Families want a small flying toy for the living room, given as a present and flown by children from about eight years up. We need a round ducted toy quadcopter that looks like a small spacecraft. It should send live pictures to a phone and carry lights that can be seen from every side. It will hit walls, furniture and floors. Such a bump must not bring the blades against what it hits.

A flight is short, so the child must be able to change the battery without tools and without being able to connect it the wrong way round. The handset (2.4 GHz) and the USB charging lead already exist and come in the same box. The battery is charged outside the craft. The toy is used in dry rooms only.

This is a cheap product, and cost matters in every piece. Processes and suppliers are open.

| Target or limit | Value |
|---|---|
| Yearly volume | 100,000 |
| Diameter, height | at most 180 mm, 45 mm |
| Mass, ready to fly | at most 85 g |
| Hover time, lights and video on | 5 min |
| Power in a hover | 19 W |
| Full thrust at nominal battery voltage | at least 1.3 times the weight |
| Blade tips inside the craft's outline | at least 10 mm |
| Battery | stays in at a 20 N pull; let go by a fingertip push of at most 10 N |
| Bump into a wall | 2 m/s, flies on |
| Fall on to a hard floor | 1 m, flies on |
| Radio reach indoors | 25 m |
| Charging lead | 3.7 V nominal, 4.2 V and 0.4 A; BT2.0 plug with a 6.6 x 3.6 mm shroud, 4 mm deep, round two 1 mm pins 2.6 mm apart |

The designer's answer:

Mass decides whether this toy flies, so I start there. My budget line is 65 g, but the pieces add up to about 75 g, and I size the flight on 75 g. Each rotor then carries 19 g in a hover. A 1 m fall brings 0.075 x 9.81 x 1 = 0.74 J, and a wall at 2 m/s brings 0.15 J.

**Four ducts and a battery in one disc**

The rotor axes stand 43 mm from the middle, so neighbours are 43 x 1.414 = 60.8 mm apart. The duct skirts are 50.4 mm across outside, which leaves 10.4 mm between them. That is enough for a hollow keel with an 8 mm camera at its end. The blades sweep a radius of 22.4 mm and clear the duct by about 1.2 mm. The rim is at 80 mm, so the tips stay 80 - 65.4 = 14.6 mm inside it.

Could the rotors be larger and geared down? Scaled up with the craft to the 180 mm limit, they would grow only to about 50 mm. They would still turn at about 22,000 rpm, since speed for a given thrust falls with diameter squared. A small coreless motor does that directly, so gears would add shafts, bearings and noise for nothing.

The cell is harder to place. Five minutes at 19 W is 1.6 Wh, or 0.43 Ah at 3.7 V. If I use 85 % of the charge, I need 500 mAh. Such a cell measures 40 x 20 x 7.5 mm. Laid in the middle at duct height, its corner would be 22.9 mm from a rotor axis, inside the skirt's 25.2 mm. A disc at the 180 mm limit would just make room for the cell in its case, but its area is 1.27 times as large. The shells would gain about 8 g, and the thrust ratio would drop from 1.5 to about 1.35, leaving almost nothing above the target.

So the pack hangs under the belly, between 2.4 and 12.8 mm above the floor, and slides out towards the tail. The price is that its corners reach about 5 mm under the ducts and stand in the wash. I keep the straight bay walls to 26 mm long, so that only their flared mouth and the pack itself do so.

**What each rotor needs and gets**

I estimate 27,200 rpm and 0.92 mN m in a hover. A 7 x 20 mm brushed motor of 16,000 rpm per volt gives 60/(2π x 16,000) = 0.6 mN m per ampere, so it takes 1.5 A against a rating of 1.7 A. Full throttle on a fresh cell asks for 1.66 mN m and 2.8 A against a 3 A peak. Both margins are thin for estimates, so the currents have to be measured. At 3.7 V, I expect 28 g a rotor: 4 x 28 / 75 = 1.5 times the weight. Brushless motors would give more, but each needs a three-phase driver, which a cheap toy can't carry.

The propellers are moulded in PP and pressed straight on to the 1 mm shafts, two of each hand. Their blades are 0.8 mm thick inboard and thin to 0.35 mm at the tip, because the inner blade has to feed the tip in the mould. Thinner blades would lift better. The bearings are the motor's own sleeves.

Each motor goes into a pod in the duct, where five ribs crushed by 0.1 mm grip the can and two hooks snap over its top. Three struts tie the pod to the skirt, and the pod's foot is also a landing leg. Two slots let the wash cool the can. The motor's leads lie in a groove along the inner strut, under a finger that keeps them away from the blades.

**Shells light enough to fly**

At 100,000 a year all the plastic pieces are injection moulded. Our moulds fill PP at 0.7 mm but ask for 0.9 mm in ABS. The two shells weigh about 31 g in PP. In ABS they would weigh 31 x (0.9/0.7) x (1.04/0.90) = 46 g, taking the craft to 90 g, over the limit. PP it is. It also bends rather than cracks in a bump.

The lower shell is the frame. It carries the skirts, pods, keels, battery bay and the mounts of motors, camera and boards, all drawn so that the mould opens straight up and down. The upper shell carries the deck and the upper part of each duct, which enters the skirt by 1 mm. The spacecraft relief is moulded in, and its larger forms are hollow. Eight 1.4 x 5 mm screws from below join the shells.

The lights are a bought strip of 24 LEDs on a fence inside the rim. A smoked PP band forms the lower half of the rim and lets the light through. It is trapped between the shells and needs no fastening. The canopy is ABS, for its polish and stiff snap tabs.

**A pack that a child can change**

The cell and a protection board are shut in an ABS case with a welded lid. The board's BT2.0 socket mates with the charging lead and with the same plug in the craft. The plug stands 2 mm above the pack's middle and is keyed, so a pack put in upside down butts against the shroud before the contacts meet.

The latch is a tongue of the lower shell, 17 mm long and 7.8 mm wide, tapering from 2.4 to 1.2 mm. It hooks 1.2 mm behind the pack. I estimate 3.6 N per mm at the tip, so it lets go at about 4 N. At its 1.5 mm stop the root sees 6 x 17 x 5.4 / (7.8 x 2.4²) = 12 MPa, about half the 25 MPa or more at which PP yields. The root's corners are drawn sharp and need rounding. The stop is a peg that meets the flight board. A 20 N pull presses on the hook up to 2.1 mm below the tongue's middle. Where the hook begins, the tongue is 1.55 mm thick and sees 20 / (7.8 x 1.55) + 6 x 20 x 2.1 / (7.8 x 1.55²) = 15 MPa, also below yield. The offset bends the hook down, further behind the pack.

**Current, boards and leads**

A hover takes 4 x 1.5 A at 73 % duty plus 0.5 A for lights, video and control: 4.9 A, or 18 W. Full throttle takes just under 12 A for seconds. The cell is good for 15 A and the battery plug for 9 A, with 15 A peaks. The fuse is 12 A, so there is little room above full throttle.

The flight board is a cross that fits between the ducts. Each motor has its own transistor and a 3 A plug. The 31 mm wire antenna is a quarter wave at 2.4 GHz. The video board lies over louvres in the nose, with the camera ahead of it, 4.7 mm inside the rim. A foam pad under the deck holds the board down. The power switch hangs under the flight board and is worked through the belly by a small cap.

**Putting it together**

Nearly everything drops into the lower shell from above: light strip, motors, camera and video board, foam pad, switch cap, battery plug, then the flight board with three screws. The battery plug's two leads are soldered to that board, the rim band follows, and the other leads are plugged in. The canopy clips into the upper shell, the shells close, and eight screws go in from below. The propellers are then pressed on from outside, with the feet on the bench, so they can be replaced without opening the craft. The battery slides in last. Removing the eight screws opens the craft for repairs inside.

**Check against the brief**

- Yearly volume: not shown yet; the moulded pieces need no slides for their undercuts, and the rest is bought, etched or die cut, but mould cavities and cycle times for 100,000 have to be worked out. Cost: not costed; I need quotes for every piece.
- Size: met, 160 mm across and 37.5 mm high, within 180 and 45 mm.
- Mass: met without the finger guards, about 75 g of the 85 g allowed, though 10 g over my own budget.
- Hover time: to be tested; 0.85 x 0.5 Ah / 4.9 A gives 5.2 min, with little slack, which the finger guards may use up.
- Hover power: to be tested; about 18 W.
- Thrust: to be tested; I estimate 1.5 times the weight. That is enough to climb, but short of the 2 times that would make it lively.
- Blade tips: met, 14.6 mm inside the rim for the 10 mm asked.
- Fingers kept from the blades: missed. The ducts are open on top, so a finger can still reach the blades from there, and between the struts from below. Before release, each duct needs guards above and below the propeller that keep a child's finger out, the upper one removable with a tool so that the propeller can still be replaced. The model doesn't have these guards yet. Their openings, their distance from the blades and their fixing have to be worked out, and then mass, thrust, hover power and hover time again with their weight and drag.
- Battery hold and release: to be tested; about 4 N to let go.
- Wall bump: to be tested at 2 m/s. Blades kept off what the craft hits: missed. A flat wall can't reach them, but a furniture corner can, through the open ducts, until these have their guards.
- Fall: probably missed as drawn; to be tested once the legs are redrawn. Stopping 0.74 J within 1.2 mm would take about 600 N, so I expect the legs to give. The lips of the battery bay, 1.2 mm above the floor, then land as skids before the pack does. The struts and feet must be redrawn to take the fall, even on one foot, and spring back.
- Radio reach: to be tested.
- Live pictures: to be tested with a phone; camera and Wi-Fi board are in place.
- Lights from every side: 24 LEDs stand about 15° apart round the rim; their brightness through the smoked band is to be tested.
- Charging lead: met; the pack's socket takes the 6.6 x 3.6 mm shroud, 4 mm deep, and the 1 mm pins 2.6 mm apart.

One risk lies outside the hardware. A blocked motor would draw 6.6 A, so the controller's software holds each motor to 3 A, and stops all four when one stays there for 0.1 s. That would miss a rotor blocked below 3 / 6.6 = 45 % duty, and might cut in at full throttle, where I expect 2.8 A. Before release, the software must instead stop all four when one draws for 0.1 s far more than a turning rotor would at the same duty.

design.py (build123d, millimetres) builds the pieces and their assembly, and ends with product, the parts list, where each made piece names the folder of its shop programs. Its other words: bodies: what moves as one, the first standing still; joins: how the copies of a body hold; joints: a tree, each at 0 in the pose drawn; after: joints that move first; holds_by: the pair that keeps a setting, or hand, or load; flexible: thin and springy; stops: copies that meet at the end of a range; cables: drawn only; order: each copy with the way it comes from, and how far; show: about six seconds of the product at work; set: formed after fitting; comes_out: pulls right out; limbs: a latch, tab or flap that bends as part of its piece; yearly: how many are made in a year; spec: the ratings, loads, sizes and flows of such a product; drives: what moves each axis; balances: it walks, flies, swims or balances; tolerances: datums, sizes and fits that matter, by piece. Part 1 of 2:

FILE: design.py
"""Round ducted toy quadcopter: two shells and a lit rim, four direct drives, a camera and a slide-in battery."""

import math
from itertools import pairwise

from build123d import *


# Airframe and battery pieces share one origin: on the floor under the middle, with +X to the nose.
HEADING = 135
WALL = 0.7  # shells of PP, which fills thinner than the ABS of such toys
BAND_WALL, ABS_WALL, CASE_WALL = 0.8, 0.95, 1
DRAFT, BORE_DRAFT, DUCT_DRAFT = 0.6, 0.8, 1
PLAY = 0.2
UP = (Align.CENTER, Align.CENTER, Align.MIN)

# Rim and deck
RIM_R, RIM_WIDTH, RIM_BEVEL, RIM_TUCK, SEAM_BREAK = 80, 4, 0.4, 0.6, 0.2
RIM_LOW, SEAM, RIM_TOP = 21, 25, 29
TONGUE_THICK, TONGUE_HIGH, RIM_RIBS = 0.55, 1, 24  # the lap of the seam
DECK_TOP, DECK_EDGE = 28.5, 27
RIDGE_R, RIDGE_WIDTH, RIDGE_HIGH = 52.8, 3.8, 1.3

# Ducts and rotors
ARM, DUCT_R, SPIGOT_LOW = 43, 23.5, 22
DUCT_ANGLES = (45, 135, 225, 315)  # front left, rear left, rear right, front right
BLADE_ANGLES = (28, 43, 95, 76)
SKIRT_BORE, SKIRT_TOP, BELLY = 24.5, 23, 13
ARCH_WIDTH, ARCH_TOP = 3.6, 25.5
GUSSET_ANGLE = 33

# Mock machinery on the deck
COLLAR = [(21.5, 16.7, 28), (21, 16.3, 30), (17, 11.7, 31.4)]  # half length, half width, height
CANOPY_RING = [(16.8, 11.5, 31), (16.4, 11.1, 32.4)]
TURRET_AT, TURRET_TIERS = 45, [(6.6, 30), (4.8, 31), (2.9, 31.8)]  # radius, height
BULKHEAD_X, BULKHEAD_TOP = (37, 42.5), 30.6
HATCH_AT, HATCH_R, HATCH_TOP = 57.4, 3.3, 29.3
STUD_AT, STUD_R, STUD_TOP, STUDS = 72, 3.4, 28.7, 8
SUNK_NEAR, SUNK_FAR, SUNK_FLOOR, SUNK_FLARE = (62.5, 8.5), (69, 14), 25.3, 40  # inner edge and its half width
HOUSING_X, HOUSING_HALF, HOUSING_TOP, HOUSING_TILT = (60, 68.5), 8, 28.7, 10
PIPE_AT, PIPE_HALF, PIPE_TOP = 65.3, 21, 29.2
FLUTE_RADII, FLUTE_HIGH = (25.2, 28.2, 31.2, 34.2), 0.9
VENT_AT = (-71.5, -11)
WIDE_BAYS, NARROW_BAYS = (90, 180), (270, 0)
RIDGE_CAPS, RIDGE_CAP_ARC, RIDGE_CAP_HIGH = (68, 187), 15, 0.7
TURRET_LUGS, KNOB_AT = 4, (61, 81)  # the knob by radius and angle

# Canopy
CANOPY_A, CANOPY_B, CANOPY_SEAT, CANOPY_TOP, CANOPY_WALL, GROOVE_Y = 14.5, 9.8, 31.4, 37.5, 1.15, 3
CANOPY_PLAY, TAB_ANGLES, TAB_WIDTH, CATCH_Z, BARB = 0.15, (0, 115, 245), 4, 24.4, 0.6

# Underside
TUB_R, TUB_FLARE = 42, 25
KEEL_HALF, KEEL_KNEE, KEEL_END, KEEL_END_Z = 4.7, 57, 75.3, 18
NOSE_HALF, TAIL_HALF, TAIL_END = 4.9, 6.5, -50  # the nose keel holds the camera, and the tail keel widens round the latch
FLOOR = BELLY + WALL
PAN, PAN_R = RIM_LOW + WALL, RIM_R - RIM_TUCK - BAND_WALL - PLAY
POD_R, FOOT_R, FOOT_HIGH = 4.7, 4.1, 5.5
WINDOW_WIDTH, WINDOW_SILL, WINDOW_TOP = 5.2, 1.1, 3.7
STRUT_HIGH, STRUT_TOP, STRUT_THICK, STRUT_SPREAD, GROOVE, GROOVE_HIGH, GROOVE_START = 3.5, 19.5, 1, 60, 1.4, 2.5, 9.5
KEEPER_AT, KEEPER_LONG, KEEPER_GAP, KEEPER_TIP, KEEPER_Z = 13.5, 2, 5, -0.9, FLOOR + 1  # the finger over the motor leads
AIR_SLOT_ANGLE, AIR_SLOT_WIDTH, CHANNEL_R, CHANNEL_TOP = 113, 4.4, 4.45, 21
LOUVRES, LOUVRE_SIZE = (-14, -16, -18), (8, 1.1)

# Coreless motor 7 x 20 with a 1 mm shaft
MOTOR_D, MOTOR_LONG, MOTOR_Z, MOTOR_BOSS, MOTOR_RIBS, MOTOR_CATCH = 7, 20, 3.4, 0.3, (0, 64, 158, 202, 296), 0.45
SHAFT_D, SHAFT_FOOT, SHAFT_OUT, SHAFT_GRIP = 1, 1.5, 5, 0.05
HOOK_Z = MOTOR_Z + MOTOR_LONG - MOTOR_BOSS + 0.1
POD_TOP = HOOK_Z + 1.1

# Propeller, measured from the lower end of its hub
HUB_Z, HUB_LONG, HUB_R, HUB_END_R, HUB_WAIST = 24, 5.9, 2, 1.3, 4.2
HUB_BORE_DEEP = MOTOR_Z + MOTOR_LONG + SHAFT_OUT - HUB_Z  # the shaft bottoms before the hub can rub on the can
HUB_BORE_BAND = 0.03  # either way; the core pin is lapped to size
BLADES, CAMBER = 3, 0.07
BLADE_ROWS = [  # radius; leading edge across and high; trailing edge across and high; thickness, and that of the edges. The inner blade is stout so that the thin tip fills
    (1, 1.0, 5.0, -1.1, 4.3, 0.9, 0.5),
    (3.5, 1.3, 5.0, -2.9, 3.2, 0.85, 0.45),
    (7.5, 1.6, 5.0, -4.9, 2.1, 0.8, 0.4),
    (11, 1.7, 4.8, -4.5, 2.4, 0.8, 0.35),
    (15, 1.7, 4.5, -3.7, 2.8, 0.78, 0.3),
    (19.5, 1.5, 4.1, -2.7, 3.1, 0.6, 0.25),
    (22.3, 0.9, 3.8, -2.1, 3.2, 0.35, 0.2),
]

# Thread-forming screws 1.4 x 5
SCREW_D, SCREW_LONG, PILOT_D, CLEAR_D, BOSS_D, WELL_D, WELL_SEAT = 1.4, 5, 1.1, 1.7, 3, 4.3, 22.3

# Light strip, 2.7 mm wide, and the 3 mm status lamp
STRIP_R, STRIP_THICK, STRIP_WIDE, STRIP_START, STRIP_ARC, STRIP_LEDS = 76.4, 0.25, 2.7, 178, 356, 24
FENCE_TOP = PAN + STRIP_WIDE
LAMP_AT, LAMP_D, LAMP_LEGS, LAMP_PITCH, LAMP_HOLE = (-33.2, 3.9, 20.4), 3, 2.4, 2.54, 0.9

# Flight board, with 1.2 mm Pico-EZmate sockets for the motors and 1.25 mm PicoBlade sockets for light and video
BOARD_Z, BOARD_THICK, BOARD_ARM, BOARD_NOSE, BOARD_TAIL, BOARD_SCALLOP = 19, 0.8, 24, 26.5, 27.5, 26.2
BOARD_SCREWS, BOARD_REST, FINGER_END, FINGER_HALF = [(-21.3, 0), (0, 21.3), (0, -21.3)], (19.7, 0), -36.2, 3.4
MOTOR_PITCH, MOTOR_SOCKET_AT, MOTOR_SOCKET_SIZE, MOTOR_PLUG_TOP = 1.2, 13.2, (4.2, 4.5, 1.4), 1.55
PITCH, PIN_HOLE, SOCKET_HIGH, PLUG_TOP, PLUG_GRIP = 1.25, 0.5, 4.2, 5.2, 0.04
LIGHT_SOCKET, VIDEO_SOCKET, POWER_PADS_X, POWER_HOLE = (-15.8, 0, 90), (17.6, 0, 90), 22.4, 1.2  # x, y, turn
ANTENNA_AT, ANTENNA_D, ANTENNA_LONG, ANTENNA_RISE = (3.7, 21), 0.5, 31, 3.5  # a quarter wave at 2.4 GHz
SWITCH_Y, SWITCH_SIZE, SWITCH_THROW, KNOB, KNOB_LONG, CAP_NUB = 16.7, (9, 3.6, 3.5), 2, 1.5, 2, 3.5
BOARD_TOP = BOARD_Z + BOARD_THICK
CAP_Z, CAP_THICK, CAP_FLANGE = FLOOR + 0.05, 1.4, (CAP_NUB + 2 * SWITCH_THROW + 1.5, CAP_NUB + 1.6)

# Camera in the tip of the nose keel, and the video board behind it, clear of the cell and of the flight board's copper
CAMERA_SIDE, CAMERA_DEEP, LENS_D, LENS_LONG = 8, 4, 5.4, 3
CAMERA_X, CAMERA_Z = KEEL_END - LENS_LONG - CAMERA_DEEP, FLOOR + CAMERA_SIDE / 2
VIDEO_SIZE, VIDEO_X, VIDEO_Z, VIDEO_LOUVRES = (18, 14, 3), 56, 22.6, (-2.2, 0, 2.2)
FOAM_SIZE, FOAM_CORNER, FOAM_X, FOAM_SQUEEZE = (8, 6, 3), 1.5, 58, 1
CRUSH_R, CRUSH = 0.5, 0.1  # crush ribs, and how far each is crushed

# Battery pack, with a BT2.0 socket above its middle
PACK_TAIL, PACK_NOSE, PACK_HALF, PACK_LOW, PACK_TOP, PACK_RAMP = -28, 28, 11.3, 2.4, 12.8, (2.5, 1.3)
LID_Z, PACK_FLOOR = PACK_TOP - ABS_WALL, PACK_LOW + CASE_WALL
WELD_RIDGE = (0.5, 0.3)  # width and height of the energy director
CELL_SIZE, CELL_TAIL, CELL_TAB_Y, CELL_PAD_SIZE = (40, 20, 7.5), -25.7, 6.8, (37, 17, 0.5)
CELL_Z = PACK_FLOOR + CELL_PAD_SIZE[2]
GUARD_X, GUARD_Z, GUARD_SIZE = 21.2, 6.7, (11.2, 20.2)  # the protection board
GUARD_TOP = GUARD_Z + BOARD_THICK
POLE_PITCH, POLE_Z, POLE_D, POLE_HOLE, POLE_LONG, POLE_KEY = 2.6, 9.6, 1, 1.2, 4, 0.8
CONNECTOR_SIZE, SHROUD_WALL, CONNECTOR_WAIST, SOCKET_BODY = (6, 6.6, 3.6), 0.5, (2.2, 1.2, 0.5), 3  # the waist by place, width and depth
SOCKET_X = PACK_NOSE - POLE_LONG - PLAY - SOCKET_BODY / 2
GRIPS, GRIP_HIGH = (-25, -22.5, -20), 0.4  # ridges under the pack

# Battery bay and latch
BAY_END, BAY_WALL, BAY_FLARE, SKID_Z, LIP_Y, LIP_X, LIP_LEAD_IN = 13, 1.1, (3, 1.5), 1.2, 9.4, (6.5, 12.5), 0.6
LATCH_ROOT, LATCH_TIP, LATCH_HALF, LATCH_THICK, LATCH_SLOT = -45.4, PACK_TAIL - 2 * PLAY, 3.9, (2.4, 1.2), 1  # thick at root and tip
LATCH_CATCH, LATCH_RAMP, LATCH_LIFT = 1.2, 5, 1.5
LATCH_SWING = round(math.degrees(LATCH_LIFT / (LATCH_TIP - LATCH_ROOT)), 1)
CHIN_FLOOR = POLE_Z - CONNECTOR_SIZE[2] / 2

# Leads of 28 AWG and of 22 AWG, and their bend radius in diameters
LEAD_D, POWER_LEAD_D, LEAD_BEND = 0.55, 1.3, 3.2


def lean(high, angle=DRAFT):
    return high * math.tan(math.radians(angle))


def polar(radius, angle):
    return radius * math.cos(math.radians(angle)), radius * math.sin(math.radians(angle))


def about(middle, size):
    return middle - size / 2, middle + size / 2


def ducts():
    """One place on each rotor axis, +X pointing outward."""
    return PolarLocations(ARM, len(DUCT_ANGLES), DUCT_ANGLES[0])


def studs():
    return PolarLocations(STUD_AT, STUDS, 180 / STUDS)


def motor_sockets():
    """x, y and turn of each motor's socket on the flight board; its leads leave towards the duct."""
    return [(*polar(MOTOR_SOCKET_AT, angle), angle + 90) for angle in DUCT_ANGLES]


def turned(*angles):
    return Locations(*(Rot(0, 0, angle) for angle in angles))


def post(radius, z0, z1, taper=DRAFT, mode=Mode.ADD):
    """A round post or hole at each current place: radius at z0, narrowing towards z1."""
    ends = (radius, radius - lean(abs(z1 - z0), taper))[:: 1 if z1 > z0 else -1]
    with Locations((0, 0, min(z0, z1))):
        if taper:
            Cone(*ends, abs(z1 - z0), align=UP, mode=mode)
        else:
            Cylinder(radius, abs(z1 - z0), align=UP, mode=mode)


def pad(x, y, z0, z1, taper=DRAFT, corner=0, mode=Mode.ADD):
    """A block or pocket over the spans x and y at z0, narrowing towards z1."""
    sections = []
    for z, less in ((z0, 0), (z1, lean(abs(z1 - z0), taper))):
        with BuildSketch(Plane.XY.offset(z)) as section:
            with Locations((sum(x) / 2, sum(y) / 2)):
                Rectangle(abs(x[1] - x[0]) - 2 * less, abs(y[1] - y[0]) - 2 * less)
            if corner:
                fillet(section.vertices(), corner - less)
        sections.append(section.sketch)
    loft(sections, ruled=True, mode=mode)


def oval(rows, less=0, mode=Mode.ADD):
    """An elliptical body through rows of half length, half width and height."""
    sections = []
    for a, b, z in rows:
        with BuildSketch(Plane.XY.offset(z)) as section:
            Ellipse(a - less, b - less)
        sections.append(section.sketch)
    loft(sections, ruled=True, mode=mode)


def profile(points, plane=Plane.XZ, rounds=()):
    """A closed outline; rounds lists the corners that are rounded, by their place in points, with their radius."""
    with BuildSketch(plane) as outline:
        with BuildLine():
            Polyline(*points, close=True)
        make_face()
        for k, radius in rounds:
            fillet(outline.vertices().sort_by_distance((*points[k], 0))[0], radius)
    return outline.sketch


def tab_windows(width):
    """Three upright slabs, one through each tab of the canopy."""
    with BuildPart() as slabs:
        for angle in TAB_ANGLES:
            x, y = polar(1, angle)
            with Locations(Location((CANOPY_A * x, CANOPY_B * y, CATCH_Z - 3), math.degrees(math.atan2(y / CANOPY_B, x / CANOPY_A)))):
                Box(5, width, CANOPY_SEAT - CATCH_Z + 4, align=UP)
    return slabs.part


def sunk_bay(edge, wall):
    """The hollow of one bay in the deck, or with wall its back."""
    x, half = edge
    sections = []
    for z, more in ((SUNK_FLOOR - wall, 0.7 * wall), (DECK_TOP + 0.3, 1.5 + 1.15 * wall)):
        near, wide = x - more, half + 0.5 * more
        far = wide + lean(RIM_R - near, SUNK_FLARE)
        sections.append(profile([(near, -wide), (RIM_R, -far), (RIM_R, far), (near, wide)], Plane.XY.offset(z), [(0, 3 + more), (3, 3 + more)]))
    with BuildPart() as bay:
        loft(sections, ruled=True)
    return bay.part


def turret(wall):
    """A stepped turret with the bulkhead that joins it to the ducts and the hatch beyond it, or with wall the room under them."""
    base = DECK_TOP - 0.5 - wall
    with BuildPart() as body:
        with Locations((TURRET_AT, 0)):
            for radius, top in TURRET_TIERS[: 2 if wall else 3]:
                post(radius - wall, base, top - wall, 10)
                base = top - wall
        pad((BULKHEAD_X[0] + wall, BULKHEAD_X[1] - wall), about(0, 22), DECK_TOP - 0.7 - wall, BULKHEAD_TOP - wall, 12)
        with Locations((HATCH_AT, 0)):
            post(HATCH_R - 1.3 * wall, DECK_TOP - 0.6 - wall, HATCH_TOP - wall, 10)
        if not wall:
            with Locations((TURRET_AT, 0)):
                post(1.6, TURRET_TIERS[2][1], TURRET_TIERS[1][1], 15, Mode.SUBTRACT)
            with BuildPart(mode=Mode.PRIVATE) as lug:
                pad(about(0, 1.6), about(0, 1.3), TURRET_TIERS[0][1] - 0.1, TURRET_TIERS[1][1] - 0.3, 10)
            with Locations((TURRET_AT, 0)):
                with PolarLocations(TURRET_TIERS[1][0] + 0.4, TURRET_LUGS, -90, 180, endpoint=True):
                    add(lug.part)
            with Locations((HATCH_AT, 0)):
                post(1.9, HATCH_TOP, HATCH_TOP + 0.4, 15)
                post(0.9, HATCH_TOP + 0.4, HATCH_TOP, 15, Mode.SUBTRACT)
    return body.part


def housing(wall, rounded):
    """The box or the rounded hump that stands in a wide bay, or with wall the room under it."""
    more = 1.5 if rounded else 0
    top = Plane((sum(HOUSING_X) / 2, 0, HOUSING_TOP - wall), x_dir=(1, 0, -lean(1, HOUSING_TILT)), z_dir=(lean(1, HOUSING_TILT), 0, 1))
    with BuildPart() as body:
        pad((HOUSING_X[0] + wall, HOUSING_X[1] + more - wall), about(0, 2 * (HOUSING_HALF + more - wall)), SUNK_FLOOR - 1, HOUSING_TOP + 1.5, 10, (4.6 if rounded else 2.2) - wall)
        split(bisect_by=top, keep=Keep.BOTTOM)
        if rounded:
            fillet(body.faces().sort_by(Axis.Z)[-1].edges(), 1.9 - wall)
        elif not wall:
            # Raised lid, and a nozzle at one end
            with BuildSketch(top):
                RectangleRounded(HOUSING_X[1] - HOUSING_X[0] - 3.4, 2 * HOUSING_HALF - 3.4, 0.8)
            extrude(amount=0.3, taper=20)
            with Locations((HOUSING_X[1] - 2.5, HOUSING_HALF + 0.3)):
                post(1.5, SUNK_FLOOR - 0.1, DECK_EDGE + 0.2, 12)
    return body.part


def deck_body(wall):
    """The upper shell as a solid, or with wall the room inside it."""
    low, inner = SPIGOT_LOW - wall, RIM_R - RIM_WIDTH
    ridge_in, ridge_out = about(RIDGE_R, RIDGE_WIDTH - 1.4 * wall)
    top, crest = DECK_TOP - wall, DECK_TOP + RIDGE_HIGH - wall
    with BuildPart() as body:
        # Deck: level inside the ring ridge, a shallow cone outside it
        revolve(profile([
            (0, low), (inner + 1, low), (inner + 1, DECK_EDGE - wall), (ridge_out, top + 0.1), (ridge_out - 0.6, crest), (ridge_in + 0.6, crest), (ridge_in, top), (0, top),
        ]), Axis.Z)
        # Caps on the ring ridge
        cap_in, cap_out = about(RIDGE_R, RIDGE_WIDTH - 1.3 - 1.6 * wall)
        end, cap = math.degrees(wall / RIDGE_R), crest + RIDGE_CAP_HIGH
        for angle in RIDGE_CAPS:
            section = profile([(cap_in, crest - 0.1), (cap_out, crest - 0.1), (cap_out - 0.3, cap), (cap_in + 0.3, cap)], Plane.XZ.rotated((0, 0, angle + end)))
            revolve(section, Axis.Z, RIDGE_CAP_ARC - 2 * end)
        # Two wide bays and two narrow ones
        with turned(*WIDE_BAYS):
            add(sunk_bay(SUNK_NEAR, wall), mode=Mode.SUBTRACT)
        with turned(*NARROW_BAYS):
            add(sunk_bay(SUNK_FAR, wall), mode=Mode.SUBTRACT)
        # Rim
        if wall:
            rim = profile([(inner + wall - 0.1, low), (RIM_R - wall + 0.05, low), (RIM_R - wall - 0.1, RIM_TOP - wall), (inner + wall + 0.15, RIM_TOP - wall)])
        else:
            rim = profile([
                (inner - 0.1, low), (RIM_R - 2, low), (RIM_R - 2, SEAM), (RIM_R - SEAM_BREAK, SEAM), (RIM_R, SEAM + SEAM_BREAK),
                (RIM_R - 0.1, RIM_TOP - RIM_BEVEL), (RIM_R - 0.1 - RIM_BEVEL, RIM_TOP), (inner + 0.15 + RIM_BEVEL, RIM_TOP), (inner + 0.15, RIM_TOP - RIM_BEVEL),
            ])
        revolve(rim, Axis.Z)
        # Collar, housings, turrets and studs
        oval([(a, b, z - wall) for a, b, z in COLLAR], wall)
        add(housing(wall, rounded=True), rotation=(0, 0, WIDE_BAYS[0]))
        add(housing(wall, rounded=False), rotation=(0, 0, WIDE_BAYS[1]))
        with PolarLocations(0, 4):
            add(turret(wall))
        with studs():
            post(STUD_R + 0.1 - wall, DECK_EDGE - 0.3 - wall, STUD_TOP - wall, 8)
    return body.part


def deck_relief():
    """Flutes, pipes and ribs that are low enough to stay solid."""
    with BuildPart() as relief:
        # Flutes that follow the two front ducts
        with BuildPart(mode=Mode.PRIVATE) as flutes:
            for radius, arc in zip(FLUTE_RADII, (124, 124, 62, 62)):
                section = profile([(radius - 0.95, DECK_TOP - 0.2), (radius + 0.95, DECK_TOP - 0.2), (radius + 0.5, DECK_TOP + FLUTE_HIGH), (radius - 0.5, DECK_TOP + FLUTE_HIGH)], Plane.XZ.rotated((0, 0, 197 - arc)))
                revolve(section, Axis.Z, arc)
        with Locations(polar(ARM, DUCT_ANGLES[3])):
            add(flutes.part)
        mirror(about=Plane.XZ)
        # A pipe with two knobs and an oval plate along each narrow bay
        with BuildPart(mode=Mode.PRIVATE) as pipe:
            section = profile([(PIPE_AT - 1.4, DECK_EDGE + 0.3), (PIPE_AT + 1.4, DECK_EDGE + 0.3), (PIPE_AT + 0.9, PIPE_TOP), (PIPE_AT - 0.9, PIPE_TOP)], rounds=[(2, 0.8), (3, 0.8)])
            extrude(section, PIPE_HALF, both=True)
            with Locations((PIPE_AT + 0.5, PIPE_HALF), (PIPE_AT + 0.5, -PIPE_HALF)):
                post(2.1, DECK_EDGE + 0.3, PIPE_TOP + 0.5, 18)
            pad(about(PIPE_AT - 1.2, 6), about(0, 13), DECK_EDGE + 0.6, PIPE_TOP + 0.3, 12, 2.8)
            pad(about(PIPE_AT - 1.2, 3), about(0, 9.6), PIPE_TOP + 0.4, PIPE_TOP - 0.3, 12, 1.3, Mode.SUBTRACT)
        with turned(*NARROW_BAYS):
            add(pipe.part)
        # Fine ribs on the floors of the wide bays
        with BuildPart(mode=Mode.PRIVATE) as rib:
            pad((HOUSING_X[1] - 1.5, RIM_R - RIM_WIDTH + 0.3), about(0, 1.1), SUNK_FLOOR - 0.2, SUNK_FLOOR + 0.5, 12)
        with turned(*WIDE_BAYS):
            with PolarLocations(0, 7, -6, 14):
                add(rib.part)
        # A ringed knob beside the hump, and a pip on each stud
        with Locations(polar(*KNOB_AT)):
            post(2.4, DECK_EDGE, HOUSING_TOP + 0.2, 12)
            post(1.2, HOUSING_TOP + 0.2, HOUSING_TOP - 0.3, 15, Mode.SUBTRACT)
        with studs():
            post(1.4, STUD_TOP - 0.1, STUD_TOP + 0.3, 25)
        # Ring round the canopy and the step at its tail
        oval(CANOPY_RING)
        pad((-CANOPY_A, -COLLAR[0][0] - 0.6), about(0, 9.4), DECK_TOP - 0.2, CANOPY_SEAT - 0.6, 10, 1.5)
    return relief.part


def arch():
    """The notch at the inner side of a duct, over the slot by which the motor leads go in."""
    outline = profile([(-ARCH_WIDTH / 2 - 0.3, SPIGOT_LOW - 1), (ARCH_WIDTH / 2 + 0.3, SPIGOT_LOW - 1), (ARCH_WIDTH / 2, ARCH_TOP), (-ARCH_WIDTH / 2, ARCH_TOP)], Plane.YZ.offset(-DUCT_R - 0.5), [(2, 1.5), (3, 1.5)])
    with BuildPart() as notch:
        extrude(outline, 1, both=True)
    return notch.part


def upper_shell_insides():
    """Catches for the canopy, screw bosses under the studs, and ribs that back the rim band's tongue and keep the light strip down"""
    inner, toe, top, low = RIM_R - RIM_WIDTH + 0.4, PAN_R + 0.05, RIM_TOP - WALL / 2, FENCE_TOP + PLAY
    over = SEAM + TONGUE_HIGH + PLAY
    with BuildPart() as insides:
        oval([(CANOPY_A, CANOPY_B, CATCH_Z), (CANOPY_A + 0.1, CANOPY_B + 0.1, CANOPY_SEAT - 0.4)], -WALL - CANOPY_PLAY)
        add(tab_windows(TAB_WIDTH + 2), mode=Mode.INTERSECT)
        with studs():
            post(BOSS_D / 2, WELL_SEAT + WALL, STUD_TOP - WALL / 2, -DRAFT)
        with BuildPart(mode=Mode.PRIVATE) as keeper:
            extrude(profile([(inner, top), (inner + 0.05, low), (toe - 0.5, low), (toe - 0.02, low + 0.7), (toe, over), (RIM_R - 0.5, over), (RIM_R - 0.5, top)]), WALL, both=True)
            pad((inner - 1, RIM_R), about(0, WALL), top, low, mode=Mode.INTERSECT)
        with PolarLocations(0, RIM_RIBS, 180 / RIM_RIBS):
            add(keeper.part)
    return insides.part


def make_upper_shell():
    socket = (CANOPY_A + CANOPY_PLAY, CANOPY_B + CANOPY_PLAY)
    outer = DUCT_R + WALL
    with BuildPart() as spigot:  # its lead-in finds the duct skirt
        revolve(profile([
            (0, SPIGOT_LOW - 1), (outer - 0.3, SPIGOT_LOW - 1), (outer - 0.25, SPIGOT_LOW), (outer + 0.03, SPIGOT_LOW + 0.5),
            (outer + lean(CANOPY_TOP - SPIGOT_LOW + 1, DUCT_DRAFT), CANOPY_TOP), (0, CANOPY_TOP),
        ]), Axis.Z)
    with BuildPart() as room:
        add(deck_body(WALL))
        with ducts():
            add(spigot.part, mode=Mode.SUBTRACT)
    with BuildPart() as shell:
        add(deck_body(0))
        add(deck_relief())
        add(room.part, mode=Mode.SUBTRACT)
        add(upper_shell_insides())
        with BuildPart(mode=Mode.SUBTRACT):
            # Socket of the canopy, with a ledge that is broken at each tab
            oval([(*socket, CATCH_Z - 1), (socket[0] + 0.08, socket[1] + 0.08, CANOPY_SEAT + 2)])
            with BuildPart(mode=Mode.SUBTRACT):
                oval([(*socket, CANOPY_SEAT - WALL), (*socket, CANOPY_SEAT)], -1)
                oval([(*socket, CANOPY_SEAT - WALL), (*socket, CANOPY_SEAT)], 1.3, Mode.SUBTRACT)
                add(tab_windows(TAB_WIDTH + 0.6), mode=Mode.SUBTRACT)
            # Ducts and the vent
            with ducts():
                post(DUCT_R, SPIGOT_LOW - 1, CANOPY_TOP, -DUCT_DRAFT)
                add(arch())
            pad(about(VENT_AT[0], 2), about(VENT_AT[1], 5), SUNK_FLOOR + 0.1, SUNK_FLOOR - 1, 3, 0.9)
            # Pilot holes with a lead-in
            with studs():
                post(PILOT_D / 2, WELL_SEAT, WELL_SEAT + SCREW_LONG + 0.6, 0)
                post(SCREW_D / 2 + 0.05, WELL_SEAT + WALL, WELL_SEAT + WALL + 0.4, 30)
    return shell.part


def canopy_egg(less):
    """The ellipsoid of which the canopy is the cap."""
    high, half = CANOPY_TOP - CANOPY_RING[1][2], CANOPY_B - 0.1
    radius = (half**2 + high**2) / (2 * high)
    with BuildPart() as egg:
        with BuildSketch(Plane.XY.offset(CANOPY_TOP - radius)):
            Ellipse(radius * CANOPY_A / CANOPY_B - less, radius - less)
            split(bisect_by=Plane.XZ)
        revolve(axis=Axis((0, 0, CANOPY_TOP - radius), (1, 0, 0)))
    return egg.part


def make_canopy():
    outline, hook, tip = (CANOPY_A, CANOPY_B), CATCH_Z - PLAY, CATCH_Z - 1.9
    with BuildPart() as canopy:
        add(canopy_egg(0))
        # Two fine grooves from nose to tail
        with BuildPart(mode=Mode.SUBTRACT):
            with Locations((0, GROOVE_Y, CANOPY_SEAT + 1.2), (0, -GROOVE_Y, CANOPY_SEAT + 1.2)):
                Box(3 * CANOPY_A, 0.45, 10, align=UP)
            add(canopy_egg(0.22), mode=Mode.SUBTRACT)
        split(bisect_by=Plane.XY.offset(CANOPY_SEAT))
        oval([(*outline, tip), (*outline, CANOPY_TOP + 1)], mode=Mode.INTERSECT)
        with BuildPart(mode=Mode.SUBTRACT):
            add(canopy_egg(CANOPY_WALL))
            oval([(*outline, tip), (*outline, CANOPY_TOP + 1)], 1.1, Mode.INTERSECT)
        # Three tabs with barbs
        with BuildPart():
            oval([(CANOPY_A - 0.1, CANOPY_B - 0.1, tip), (CANOPY_A + BARB, CANOPY_B + BARB, hook - 0.4), (CANOPY_A + BARB, CANOPY_B + BARB, hook)])
            oval([(CANOPY_A + 0.07, CANOPY_B + 0.07, hook), (CANOPY_A - 0.01, CANOPY_B - 0.01, CANOPY_SEAT + 0.1)])
            oval([(CANOPY_A + 0.15, CANOPY_B + 0.15, tip), (*outline, CANOPY_SEAT + 0.1)], ABS_WALL, Mode.SUBTRACT)
            add(tab_windows(TAB_WIDTH), mode=Mode.INTERSECT)
    return canopy.part


def make_rim_band():
    """The lower half of the rim, smoked so that the light strip shines through it."""
    foot, tip = RIM_R - RIM_TUCK - BAND_WALL, SEAM + TONGUE_HIGH
    lap = foot + TONGUE_THICK
    with BuildPart() as band:
        section = profile([
            (foot, RIM_LOW), (RIM_R - RIM_TUCK, RIM_LOW), (RIM_R, SEAM - SEAM_BREAK), (RIM_R - SEAM_BREAK, SEAM),
            (lap, SEAM), (lap - 0.01, tip - 0.4), (lap - 0.25, tip), (foot + 0.01, tip),  # tongue between the upper shell's wall and its ribs
            (foot - 0.03, PAN + WALL), (foot - 1, PAN + WALL), (foot - 1, PAN), (foot, PAN),  # flange that lies on the lower shell
        ], rounds=[(1, 0.4)])
        revolve(section, Axis.Z)
    return band.part


def hull(wall):
    """The belly and its four keels, or with wall the room inside them."""
    low, top = BELLY + wall, PAN + wall
    with BuildPart() as keel:
        pad((TUB_R - 6, KEEL_END - wall), about(0, 2 * (KEEL_HALF - wall)), low, top, -2, 1.4 - wall)
        split(bisect_by=Plane((KEEL_KNEE, 0, low + 0.04 * wall), z_dir=(BELLY - KEEL_END_Z, 0, KEEL_END - KEEL_KNEE)))
    with BuildPart() as body:
        post(TUB_R - 0.65 * wall, low, top, -TUB_FLARE)
        with turned(90, 180, 270):
            add(keel.part)
        pad((TUB_R - 6, KEEL_END - wall), about(0, 2 * (NOSE_HALF - wall)), low, top, -1, 1 - wall)
        pad((TAIL_END + wall, 6 - TUB_R), about(0, 2 * (TAIL_HALF - wall)), low, top, -2, 1.4 - wall)
    return body.part


def motor_seat():
    """The bore round a motor can, which only its ribs touch; the room beneath its shoulder; and the channel in which the leads slide in beside it"""
    bore = MOTOR_D / 2 + 0.05
    mouth = bore + lean(POD_TOP - MOTOR_Z)
    with BuildPart() as seat:
        post(MOTOR_D / 2 - 0.12, WINDOW_SILL, MOTOR_Z, -DRAFT)
        pad(about(0, 12), about(0, WINDOW_WIDTH), WINDOW_SILL, MOTOR_Z, -DRAFT, mode=Mode.INTERSECT)
        revolve(profile([(0, MOTOR_Z), (bore, MOTOR_Z), (mouth, POD_TOP - 0.5), (mouth + 0.2, POD_TOP), (0, POD_TOP)]), Axis.Z)
        pad((-CHANNEL_R, -2), about(0, GROOVE), WINDOW_SILL, POD_TOP, -DRAFT)
    return seat.part


def air_slots():
    """Two slots that bare the can to the rotor's wash, from the sole up to the hooks"""
    with BuildPart() as slot:
        pad((MOTOR_D / 2 - MOTOR_CATCH - 0.05 - lean(HOOK_Z + 1), POD_R + 1), about(0, AIR_SLOT_WIDTH), -1, HOOK_Z)
    with BuildPart() as slots:
        with turned(AIR_SLOT_ANGLE, -AIR_SLOT_ANGLE):
            add(slot.part)
    return slots.part


def strut(y):
    """A web from pod to duct, deepest at the pod, where a landing bends it most"""
    reach, top = SKIRT_BORE + 0.3, STRUT_TOP
    with BuildPart() as web:
        pad((POD_R - 1, reach), y, BELLY, top + 0.3)
        split(bisect_by=Plane((POD_R, 0, top), z_dir=(top - BELLY - STRUT_HIGH, 0, reach - POD_R)), keep=Keep.BOTTOM)
    return web.part


def pod():
    """A motor pod with its foot and three struts; the inner strut carries the leads."""
    tip, back = MOTOR_D / 2 - MOTOR_CATCH, -CHANNEL_R - 1.05
    with BuildPart() as hook:
        extrude(profile([(tip, HOOK_Z), (POD_R - 0.5, HOOK_Z), (POD_R - 0.5, POD_TOP), (tip + 0.8, POD_TOP), (tip, HOOK_Z + 0.3)]), 1.3, both=True)
    with BuildPart() as body:
        revolve(profile([(0, 0), (FOOT_R, 0), (POD_R - 0.12, FOOT_HIGH), (POD_R, BELLY), (POD_R - 0.12, POD_TOP), (0, POD_TOP)], rounds=[(1, 0.6)]), Axis.Z)
        with BuildPart(mode=Mode.SUBTRACT):
            pad((-1, 6), about(0, WINDOW_WIDTH), WINDOW_TOP, -1, -DRAFT)
            post(MOTOR_D / 2 - 0.2, WINDOW_SILL, -1, mode=Mode.SUBTRACT)
        # Wall round the channel of the leads
        for end in (WINDOW_SILL - WALL, CHANNEL_TOP):
            pad((back, -3), about(0, GROOVE + 2 * STRUT_THICK + 0.1), BELLY, end)
        with PolarLocations(0, 2, -STRUT_SPREAD, 4 * STRUT_SPREAD):
            add(strut(about(0, STRUT_THICK)))
        add(strut((-GROOVE / 2 - STRUT_THICK, -GROOVE / 2)), rotation=(0, 0, 180))
        pad((-SKIRT_BORE - 0.3, -GROOVE_START), (-GROOVE / 2 - 0.8, GROOVE / 2 + 0.2), BELLY, BELLY + GROOVE_HIGH)
        add(motor_seat(), mode=Mode.SUBTRACT)
        add(air_slots(), mode=Mode.SUBTRACT)
        # Straight crush ribs with a lead-in, which grip the can from end to end, and two hooks that snap over it
        with Locations(*(polar(MOTOR_D / 2 + CRUSH_R - CRUSH, angle) for angle in MOTOR_RIBS)):
            post(CRUSH_R, MOTOR_Z, CHANNEL_TOP, 0)
            post(CRUSH_R, CHANNEL_TOP, CHANNEL_TOP + 1, 20)
        with turned(AIR_SLOT_ANGLE, -AIR_SLOT_ANGLE):
            add(hook.part)
    return body.part


def battery_latch():
    """A tapered tongue in the belly. The pack lifts it by its ramp; a finger lifts it to let go, until its peg meets the flight board"""
    root, tip = (BELLY + thick for thick in LATCH_THICK)
    barb = PACK_TOP - LATCH_CATCH
    with BuildPart() as latch:
        extrude(profile([
            (LATCH_ROOT - 0.5, BELLY), (LATCH_TIP - LATCH_RAMP, BELLY), (LATCH_TIP - 0.8, barb), (LATCH_TIP, barb), (LATCH_TIP, tip), (LATCH_ROOT, root), (LATCH_ROOT - 0.5, root),
        ]), LATCH_HALF, both=True)
        pad((LATCH_TIP - 1.3, LATCH_TIP - 0.05), about(0, 3), tip - 0.2, BOARD_Z - LATCH_LIFT, 1)
        # A bulkhead and two webs behind it clamp the root
        pad((LATCH_ROOT - 1.2, LATCH_ROOT), about(0, 2 * TAIL_HALF - 0.4), FLOOR - 0.1, BOARD_Z)
        for side in (1, -1):
            pad((TAIL_END + 0.2, LATCH_ROOT - 0.5), about(side * (KEEL_HALF - 0.35), 0.9), FLOOR - 0.1, BOARD_Z - 0.5)
    return latch.part


def lead_groove():
    """The way of the motor leads along a strut, with a gap in its floor and low wall through which they are tucked under the keeper."""
    with BuildPart() as groove:
        pad((-SKIRT_BORE - 1.5, 1 - GROOVE_START), about(0, GROOVE), FLOOR, SKIRT_TOP + 1, -DRAFT)
        pad(about(-KEEPER_AT, KEEPER_GAP), (-2 * GROOVE, GROOVE / 2), BELLY, BELLY + GROOVE_HIGH, -DRAFT)
    return groove.part


def lead_keeper():
    """A finger that reaches across the groove from the strut, and holds the motor leads down clear of the blades"""
    web, top = GROOVE / 2, BELLY + GROOVE_HIGH
    root = web + STRUT_THICK / 2
    with BuildPart() as keeper:
        outline = [(root, BELLY), (root, top), (KEEPER_TIP + 0.3, top), (KEEPER_TIP, top - 0.3), (KEEPER_TIP, KEEPER_Z), (web - 0.07, KEEPER_Z), (web - 0.02, BELLY)]
        extrude(profile(outline, Plane.YZ.offset(-KEEPER_AT)), KEEPER_LONG / 2, both=True)
    return keeper.part


def belly_pockets():
    """What reaches down through the belly's floor: the pocket of the battery connector, and a shaft over each lip of the battery bay."""
    top, (long, wide, _) = FLOOR + 0.5, CONNECTOR_SIZE
    with BuildPart() as pockets:
        pad((PACK_NOSE - 0.5, PACK_NOSE + long + 0.05), about(0, wide + 0.1), CHIN_FLOOR, top, -DRAFT)
        pad((PACK_NOSE - POLE_LONG - 0.3, PACK_NOSE), about(0, wide + 2 * PLAY), BELLY, top, -DRAFT)
        for way in (1, -1):
            for side in (1, -1):
                pad([way * x for x in LIP_X], (side * LIP_Y, side * (PACK_HALF + PLAY + 0.12)), PACK_LOW - PLAY, top, -DRAFT)
    return pockets.part


def lens_notch():
    half = LENS_D / 2 + 0.1
    with BuildPart() as notch:
        outline = profile([(-half, CAMERA_Z - half), (half, CAMERA_Z - half), (half + 0.1, PAN + 0.1), (-half - 0.1, PAN + 0.1)], Plane.YZ.offset(KEEL_END + PLAY), [(0, half - 0.1), (1, half - 0.1)])
        extrude(outline, 2, dir=(-1, 0, 0))
    return notch.part


def battery_bay():
    """Two gusseted walls with a flared mouth and two lips each, and the chin ahead of them. The lips are skids too: they meet the floor before the pack does"""
    bay, lip, (flare_long, flare) = PACK_HALF + PLAY, PACK_LOW - PLAY, BAY_FLARE
    with BuildPart() as mouth:
        pad((-math.hypot(*BAY_FLARE), 0), (0, BAY_WALL), BELLY, SKID_Z)
    with BuildPart() as gusset:
        pad(about(0, 1), (bay + 0.5, bay + BAY_WALL + 3.5), BELLY, SKID_Z)
        split(bisect_by=Plane((0, bay + BAY_WALL - 0.2, SKID_Z + 0.5), z_dir=(0, SKID_Z - BELLY, 3.5)))
    with BuildPart() as body:
        pad(about(0, 2 * BAY_END), (bay, bay + BAY_WALL), BELLY, SKID_Z)
        with Locations(Location((0.3 - BAY_END, bay, 0), -math.degrees(math.atan2(flare, flare_long)))):
            add(mouth.part)
        for way in (1, -1):
            start, end = sorted(way * x for x in LIP_X)
            outline = [(start + 0.05, SKID_Z), (end - 0.05, SKID_Z), (end - 0.05, lip), (start + 2, lip), (start + 0.05, lip - LIP_LEAD_IN)]
            extrude(profile(outline, Plane.XZ.offset(-LIP_Y - 0.05)), bay + 0.5 - LIP_Y, dir=(0, 1, 0))
            with Locations(((start + end) / 2, 0)):
                add(gusset.part)
        mirror(about=Plane.XZ)
        pad((PACK_NOSE + 0.01, PACK_NOSE + CONNECTOR_SIZE[0] + 1.2), about(0, CONNECTOR_SIZE[1] + 2.3), BELLY, CHIN_FLOOR - WALL)
    return body.part


def lower_shell_insides():
    """Posts, ribs, screw wells and the fence of the light strip"""
    fence = STRIP_R - 0.02
    with BuildPart() as insides:
        # Fence, with a gap for the strip's leads and a stop at each of its ends
        revolve(profile([(fence - WALL - 0.03, PAN - 0.1), (fence, PAN - 0.1), (fence - 0.03, FENCE_TOP), (fence - WALL, FENCE_TOP)]), Axis.Z)
        pad((-RIM_R, 3 - fence), about(0, 4.4), PAN - 0.2, FENCE_TOP + 1, -2, mode=Mode.SUBTRACT)
        with BuildPart(mode=Mode.PRIVATE) as stop:
            pad((fence - 0.4, fence + 0.65), about(0, WALL), PAN - 0.1, FENCE_TOP - 0.1)
        with PolarLocations(0, 2, STRIP_START + STRIP_ARC + 0.4, 2 * (360 - STRIP_ARC - 0.8)):
            add(stop.part)
        with studs():
            post(WELL_D / 2 + WALL + 0.05, PAN - 0.1, WELL_SEAT + WALL, 2)
        # Posts of the flight board, and a rest under its nose
        with Locations(*BOARD_SCREWS):
            post(BOSS_D / 2 + 0.1, FLOOR - 0.1, BOARD_Z, BORE_DRAFT)
        pad(about(BOARD_REST[0], 1), about(BOARD_REST[1], 4), FLOOR - 0.1, BOARD_Z)
        # Ribs round the video board, and runners that let air pass under it
        x, y = VIDEO_SIZE[0] / 2 + PLAY, VIDEO_SIZE[1] / 2 + PLAY
        for side in (1, -1):
            for way in (1, -1):
                pad(about(VIDEO_X + way * 5, 1), (side * (NOSE_HALF + 0.2), side * (y + 0.3)), PAN - 0.1, VIDEO_Z)
                pad(about(VIDEO_X + way * 5, 3), (side * y, side * (y + WALL)), PAN - 0.1, VIDEO_Z + 1.5)
                pad((VIDEO_X + way * x, VIDEO_X + way * (x + WALL)), (side * (NOSE_HALF + 0.2), side * y), PAN - 0.1, VIDEO_Z + 1.5)
        # Ribs before and behind the camera, and crush ribs that grip its sides
        middle, half, top = CAMERA_X + CAMERA_DEEP / 2, CAMERA_DEEP / 2 + 0.05, CAMERA_Z + 2
        for side in (1, -1):
            for way in (1, -1):
                pad((middle + way * half, middle + way * (half + 0.8)), (side * (LENS_D / 2 + 0.3), side * (NOSE_HALF - 0.3)), FLOOR - 0.1, top)
            with Locations((middle, side * (CAMERA_SIDE / 2 + CRUSH_R - CRUSH))):
                post(CRUSH_R, FLOOR - 0.1, top, 0)
                post(CRUSH_R, top, top + 1, 20)
        # Keys in the waist of the battery connector take its push and pull; crush ribs hold it down
        place, wide, deep = CONNECTOR_WAIST
        half = CONNECTOR_SIZE[1] / 2
        for side in (1, -1):
            pad(about(PACK_NOSE + place, wide - 0.1), (side * (half - deep + 0.05), side * (half + 0.5)), CHIN_FLOOR - 0.1, BELLY - 1)
            with Locations((PACK_NOSE + CONNECTOR_SIZE[0] - 1.5, side * (half + CRUSH_R - CRUSH))):
                post(CRUSH_R, CHIN_FLOOR - 0.1, BELLY - 1, 0)
                post(CRUSH_R, BELLY - 1, BELLY, 20)
    return insides.part


def lamp_notch():
    x, y, z = LAMP_AT
    half = LAMP_D / 2 + 0.05
    with BuildPart() as notch:
        outline = profile([(x - half, z - half), (x + half, z - half), (x + half + 0.05, SKIRT_TOP + 1), (x - half - 0.05, SKIRT_TOP + 1)], Plane.XZ.offset(-0.5 - y), [(0, LAMP_D / 2), (1, LAMP_D / 2)])
        extrude(outline, 2.5, dir=(0, 1, 0))
    return notch.part


def make_lower_shell():
    outer = SKIRT_BORE + WALL
    with BuildPart() as room:
        add(hull(WALL))
        with ducts():
            post(outer + 0.2, FLOOR - 0.1, SKIRT_TOP, DUCT_DRAFT, Mode.SUBTRACT)
    with BuildPart() as gusset:
        extrude(profile([(outer - 0.3, PAN - 0.2), (outer + 1.8, PAN - 0.2), (outer + 0.6, BELLY + 3.5), (outer - 0.3, BELLY + 2.5)]), WALL / 2, both=True)
    with BuildPart() as shell:
        # Pan, belly and duct skirts
        post(PAN_R, RIM_LOW, PAN, 0)
        add(hull(0))
        with ducts():
            post(outer, PAN, BELLY, DUCT_DRAFT)
            post(outer + 0.02, PAN - 0.1, SKIRT_TOP, DUCT_DRAFT)
            with PolarLocations(0, 2, -GUSSET_ANGLE, 4 * GUSSET_ANGLE):
                add(gusset.part)
        add(room.part, mode=Mode.SUBTRACT)
        with ducts():
            post(SKIRT_BORE, SKIRT_TOP, BELLY, DUCT_DRAFT, Mode.SUBTRACT)
        add(battery_bay())
        add(belly_pockets(), mode=Mode.SUBTRACT)
        with ducts():
            add(pod())
        add(lower_shell_insides())
        with BuildPart(mode=Mode.SUBTRACT):
            add(lamp_notch())
            add(lens_notch())
            with ducts():
                add(lead_groove())
            # Openings for the battery latch and the switch cap, and louvres that cool the boards
            pad((LATCH_ROOT, LATCH_TIP + LATCH_SLOT), about(0, 2 * (LATCH_HALF + LATCH_SLOT)), BELLY, FLOOR, 0)
            pad(about(0, CAP_NUB + SWITCH_THROW + 4 * PLAY), about(SWITCH_Y, CAP_NUB + 3 * PLAY), BELLY, FLOOR, 0)
            for y in LOUVRES:
                pad(about(0, LOUVRE_SIZE[0]), about(y, LOUVRE_SIZE[1]), BELLY, FLOOR, 0)
            for y in VIDEO_LOUVRES:
                pad(about(VIDEO_X, VIDEO_SIZE[0] - 4), about(y, LOUVRE_SIZE[1]), BELLY, FLOOR, 0)
                for side in (1, -1):
                    pad(about(VIDEO_X + y, LOUVRE_SIZE[1]), about(side * (NOSE_HALF + 0.6 + LOUVRE_SIZE[0] / 2), LOUVRE_SIZE[0]), RIM_LOW, PAN, 0)
            # Pilot holes with a lead-in, and wells for the screw heads
            with Locations(*BOARD_SCREWS):
                post(PILOT_D / 2 + 0.04, BOARD_Z, FLOOR, BORE_DRAFT)
                post(SCREW_D / 2 + 0.05, BOARD_Z, BOARD_Z - 0.4, 30)
            with studs():
                post(WELL_D / 2, RIM_LOW, WELL_SEAT, 2)
                post(CLEAR_D / 2, WELL_SEAT, WELL_SEAT + WALL, 0)
        add(battery_latch())
        with ducts():
            add(lead_keeper())
    return shell.part


def blade_section(row):
    """The cambered section of an anticlockwise blade at one radius."""
    radius, lead, lead_z, trail, trail_z, thick, land = row
    middle, crown = (lead + trail) / 2, (lead_z + trail_z) / 2 + CAMBER * (lead - trail)
    thick *= math.hypot(1, (lead_z - trail_z) / (lead - trail))
    with BuildSketch(Plane.YZ.offset(radius)) as section:
        with BuildLine():
            upper, lower = (Bezier(
                (lead, lead_z + way * land), (middle, 2 * (crown + way * thick) - (lead_z + trail_z) / 2 - way * land), (trail, trail_z + way * land),
            ) for way in (0.5, -0.5))
            Line(upper @ 0, lower @ 0)
            Line(upper @ 1, lower @ 1)
        make_face()
    return section.sketch


def make_propeller_ccw():
    with BuildPart() as blade:
        loft([blade_section(row) for row in BLADE_ROWS])
    with BuildPart() as propeller:
        revolve(profile([(0, 0), (HUB_END_R, 0), (HUB_R - 0.25, HUB_WAIST - 0.8), (HUB_R, HUB_WAIST), (HUB_R - 0.1, HUB_LONG), (0, HUB_LONG)], rounds=[(4, 0.7)]), Axis.Z)
        with PolarLocations(0, BLADES):
            add(blade.part)
        # Push-on bore with a lead-in
        post((SHAFT_D - SHAFT_GRIP) / 2, 0, HUB_BORE_DEEP, 0, Mode.SUBTRACT)
        post(SHAFT_D / 2 + 0.1, 0, 0.4, 25, Mode.SUBTRACT)
    return propeller.part


def make_propeller_cw():
    with BuildPart() as propeller:
        add(make_propeller_ccw())
        mirror(about=Plane.XZ, mode=Mode.REPLACE)
    return propeller.part


def make_switch_cap():
    """A slider, trapped between belly and switch, that takes the knob along and covers its slot"""
    flange, tip = CAP_Z, BELLY - 1.2
    with BuildPart() as cap:
        pad(about(0, CAP_FLANGE[0]), about(0, CAP_FLANGE[1]), flange + CAP_THICK, flange, 1, 0.6)
        pad(about(0, CAP_NUB), about(0, CAP_NUB), flange, tip, 1, 0.5)
        for x in (-0.9, 0.9):
            pad(about(x, 1.2), about(0, CAP_NUB - 0.8), tip, tip - 0.3, 15)
        pad(about(0, KNOB + PLAY), about(0, KNOB + PLAY), BOARD_Z - SWITCH_SIZE[2] - KNOB_LONG - PLAY, BOARD_Z, 0, mode=Mode.SUBTRACT)
        pad(about(0, KNOB + PLAY), about(0, KNOB + PLAY), flange + CAP_THICK - 0.5, flange + CAP_THICK, -35, mode=Mode.SUBTRACT)
    return cap.part


def socket_notch():
    """The opening in the pack's nose that takes the shroud of a BT2.0 plug: the craft's, or the charging lead's."""
    with BuildPart() as notch:
        pad((PACK_NOSE - 2, PACK_NOSE + 1), about(0, CONNECTOR_SIZE[1] + 4 * PLAY), GUARD_TOP - 0.2, LID_Z + 1, -DRAFT)
    return notch.part


def pack_body(wall):
    """The battery case as a solid, or with wall the room inside it. The ramp under its nose finds the lips of the bay."""
    long, high = PACK_RAMP
    with BuildPart() as body:
        pad((PACK_TAIL + wall, PACK_NOSE - wall), about(0, 2 * (PACK_HALF - wall)), LID_Z, PACK_LOW + wall, corner=1.4 - wall)
        if not wall:
            fillet(body.edges().group_by(Axis.Z)[0], 0.4)
        split(bisect_by=Plane((PACK_NOSE - long - 0.4 * wall, 0, PACK_LOW + wall), z_dir=(-high, 0, long)))
    return body.part


def make_battery_case():
    """An open tray for the cell, with ledges and stops for the protection board"""
    half, (tail, nose) = PACK_HALF - CASE_WALL, about(GUARD_X, GUARD_SIZE[0])
    with BuildPart() as case:
        add(pack_body(0))
        add(pack_body(CASE_WALL), mode=Mode.SUBTRACT)
        for side in (1, -1):
            pad((tail - 0.98, tail - 0.03), (side * (half - 1.3), side * (half + 0.4)), PACK_FLOOR - 0.1, GUARD_TOP + 0.5)
            for span in ((tail - 0.5, tail + 0.7), (nose - 2.8, nose - 1.6)):
                pad(span, (side * (half - 0.9), side * (half + 0.3)), PACK_FLOOR - 0.1, GUARD_Z)
        add(socket_notch(), mode=Mode.SUBTRACT)
        # Ridges for the thumb
        for x in GRIPS:
            pad(about(x, 1.3), about(0, 12), PACK_LOW, PACK_LOW - GRIP_HIGH, 10)
    return case.part


def lid_plate():
    half, tail = PACK_HALF - CASE_WALL - 0.15, PACK_TAIL + CASE_WALL + 0.1
    with BuildPart() as lid:
        pad((PACK_TAIL, PACK_NOSE), about(0, 2 * PACK_HALF), LID_Z, PACK_TOP, 3, 1.4)
        # Tongues that locate it for welding and hold the protection board down
        pad((tail, tail + 1), about(0, 2 * half - 1), LID_Z, LID_Z - 1)
        for side in (1, -1):
            pad(about(GUARD_X, GUARD_SIZE[0] - 1), (side * half, side * (half - 1.05)), LID_Z, GUARD_TOP + 0.05)
    return lid.part

def lid_ridge(inset, wide, high):
    """A ridge of triangular section round the lid's underside, broken at the socket; inset is its middle's distance from the edge."""
    taper = math.degrees(math.atan2(wide / 2 - 0.02, high))
    with BuildPart() as ridge:
        for edge, way, mode in ((inset - wide / 2, 1, Mode.ADD), (inset + wide / 2, -1, Mode.SUBTRACT)):
            pad((PACK_TAIL + edge, PACK_NOSE - edge), about(0, 2 * (PACK_HALF - edge)), LID_Z, LID_Z - high, way * taper, 1.7 - edge, mode)
        add(socket_notch(), mode=Mode.SUBTRACT)
    return ridge.part


def make_battery_lid():
    """The lid of the pack as welded, with the bead of melt inside the seam; the latch in the belly drops behind its tail edge"""
    with BuildPart() as lid:
        add(lid_plate())
        add(lid_ridge(CASE_WALL + WELD_RIDGE[0] / 2 + 0.02, *WELD_RIDGE))
    return lid.part


def battery_lid_blank():
    """The lid as moulded: an energy director runs over the middle of the case's rim"""
    with BuildPart() as blank:
        add(lid_plate())
        add(lid_ridge(CASE_WALL / 2, *WELD_RIDGE))
    return blank.part


def make_cell_pad():
    """Foam, adhesive on both sides, on which the cell lies in its case"""
    with BuildPart() as foam:
        with BuildSketch():
            RectangleRounded(*CELL_PAD_SIZE[:2], FOAM_CORNER)
        extrude(amount=CELL_PAD_SIZE[2])
    return foam.part


def make_foam_pad():
    """Sponge, squeezed by a third under the deck: it holds the video board down"""
    with BuildPart() as foam:
        with BuildSketch():
            RectangleRounded(*FOAM_SIZE[:2], FOAM_CORNER)
        extrude(amount=FOAM_SIZE[2])
    return foam.part


def flight_board_outline():
    with BuildSketch() as outline:
        with Locations(((BOARD_NOSE - BOARD_TAIL) / 2, 0)):
            Rectangle(BOARD_NOSE + BOARD_TAIL, 2 * BOARD_ARM)
        with ducts():
            Circle(BOARD_SCALLOP, mode=Mode.SUBTRACT)
        with Locations((FINGER_END / 2, 0)):
            Rectangle(-FINGER_END, 2 * FINGER_HALF)
        fillet([corner for corner in outline.vertices() if abs(corner.X + BOARD_TAIL) > 0.1], 1.5)
        fillet([corner for corner in outline.vertices() if abs(corner.X + BOARD_TAIL) < 0.1], 0.5)
    return outline.sketch


def make_flight_board():
    """A cross that fits between the ducts; its tail carries the status lamp and is the stop of the battery latch"""
    with BuildPart() as board:
        extrude(flight_board_outline(), BOARD_THICK)
        with Locations(*BOARD_SCREWS):
            Hole(CLEAR_D / 2)
        for poles, (x, y, turn) in ((3, LIGHT_SOCKET), (4, VIDEO_SOCKET)):
            with Locations(Location((x, y, 0), turn)):
                with GridLocations(PITCH, 0, poles, 1):
                    Hole(PIN_HOLE / 2)
        with Locations((POWER_PADS_X, 0)):
            with GridLocations(0, POLE_PITCH, 1, 2):
                Hole(POWER_HOLE / 2)
        with Locations((LAMP_AT[0], LAMP_AT[1] - LAMP_LEGS)):
            with GridLocations(LAMP_PITCH, 0, 2, 1):
                Hole(LAMP_HOLE / 2)
        with Locations(ANTENNA_AT):
            Hole(ANTENNA_D / 2 + 0.1)
    return board.part


def make_protection_board():
    """It lies in the nose of the pack, and carries its socket"""
    with BuildPart() as board:
        with BuildSketch():
            RectangleRounded(*GUARD_SIZE, 0.6)
        extrude(amount=BOARD_THICK)
        with Locations((SOCKET_X - GUARD_X, 0)):
            with GridLocations(0, POLE_PITCH, 1, 2):
                Hole(POLE_HOLE / 2)
    return board.part


# Bought parts, to their catalogue sizes


def make_motor_can():
    with BuildPart() as can:
        radius = MOTOR_D / 2
        section = profile([(0, 0), (radius - 0.2, 0), (radius - 0.2, 1.2), (radius, 1.4), (radius, MOTOR_LONG - MOTOR_BOSS), (1.4, MOTOR_LONG - MOTOR_BOSS), (1.3, MOTOR_LONG), (0, MOTOR_LONG)], rounds=[(4, 0.2)])
        revolve(section, Axis.Z)
        post(SHAFT_D / 2 + 0.02, SHAFT_FOOT - 0.05, MOTOR_LONG, 0, Mode.SUBTRACT)
    return can.part


def make_motor_shaft():
    with BuildPart() as shaft:
        post(SHAFT_D / 2, SHAFT_FOOT, MOTOR_LONG + SHAFT_OUT, 0)
        chamfer(shaft.edges().group_by(Axis.Z)[-1], 0.1)
    return shaft.part


def make_screw():
    head = 1.9 * SCREW_D / 2
    with BuildPart() as screw:
        section = profile([(0, -SCREW_LONG), (0.15, -SCREW_LONG), (SCREW_D / 2, 1.1 - SCREW_LONG), (SCREW_D / 2, 0), (head, 0), (head, 0.65), (head - 0.4, 1.15), (0, 1.15)])
        revolve(section, Axis.Z)
        with Locations((0, 0, 0.5)):
            with PolarLocations(0, 2, 0, 180):
                Box(1.5, 0.35, 1, align=UP, mode=Mode.SUBTRACT)
    return screw.part


def make_motor_socket():
    """Pico-EZmate 78171 header: an open tray, notched for the leads."""
    wide, long, high = MOTOR_SOCKET_SIZE
    with BuildPart() as socket:
        pad(about(0, wide), (2 - long, 2), 0, high, 0)
        pad(about(0, wide - 1), (2.5 - long, 1.4), 0.3, high, 0, mode=Mode.SUBTRACT)
        pad(about(0, 2.2), (2 - long, 0), 0.3, high, 0, mode=Mode.SUBTRACT)
    return socket.part


def make_motor_plug():
    """Pico-EZmate 78172 housing with its crimped contacts; it is pressed in from above, and its neck is its key."""
    wide, long, _ = MOTOR_SOCKET_SIZE
    with BuildPart() as plug:
        pad(about(0, wide - 1 + PLUG_GRIP), (2.5 - long, 1.4), 0.3, MOTOR_PLUG_TOP, 0)
        pad(about(0, 2.1), (2 - long, 0), 0.3, MOTOR_PLUG_TOP, 0)
    return plug.part


def make_socket(poles):
    """PicoBlade 53047 header, keyed by the slot in its back wall."""
    span = (poles - 1) * PITCH
    with BuildPart() as socket:
        pad(about(0, span + 3), (-1.15, 2.05), 0, SOCKET_HIGH, 0)
        pad(about(0, span + 2), (-0.7, 1.55), 1, SOCKET_HIGH, 0, mode=Mode.SUBTRACT)
        pad(about(0, 1), (1.5, 2.1), 2, SOCKET_HIGH, 0, mode=Mode.SUBTRACT)
        with GridLocations(PITCH, 0, poles, 1):
            post(0.2, -1.8, 0, 0)
    return socket.part


def make_plug(poles):
    """PicoBlade 51021 housing with its crimped contacts; its ends lock in the header by friction."""
    span = (poles - 1) * PITCH
    with BuildPart() as plug:
        pad(about(0, span + 2 + PLUG_GRIP), (-0.7, 1.55), 1, SOCKET_HIGH + 0.1, 0)
        pad(about(0, span + 3), (-0.7, 1.55), SOCKET_HIGH + 0.1, PLUG_TOP, 0)
        pad(about(0, 0.9), (1.5, 2), 2.1, PLUG_TOP, 0)
    return plug.part


def make_switch_body():
    """Slide switch JS202011JCQN; it hangs under the board."""
    long, wide, high = SWITCH_SIZE
    with BuildPart() as body:
        pad(about(0, long), about(0, wide), -high, 0, 0)
        pad(about(0, 4 + SWITCH_THROW), about(0, 2.3), 0.4 - high, 2 - high, 0, mode=Mode.SUBTRACT)
        pad(about(0, KNOB + SWITCH_THROW + 0.2), about(0, KNOB + 0.1), -high, 0.5 - high, 0, mode=Mode.SUBTRACT)
    return body.part


def make_switch_slider():
    high = SWITCH_SIZE[2]
    with BuildPart() as slider:
        pad(about(0, 4), about(0, 2.2), 0.45 - high, 1.95 - high, 0)
        pad(about(0, KNOB), about(0, KNOB), -KNOB_LONG - high, 0.45 - high, 0)
    return slider.part
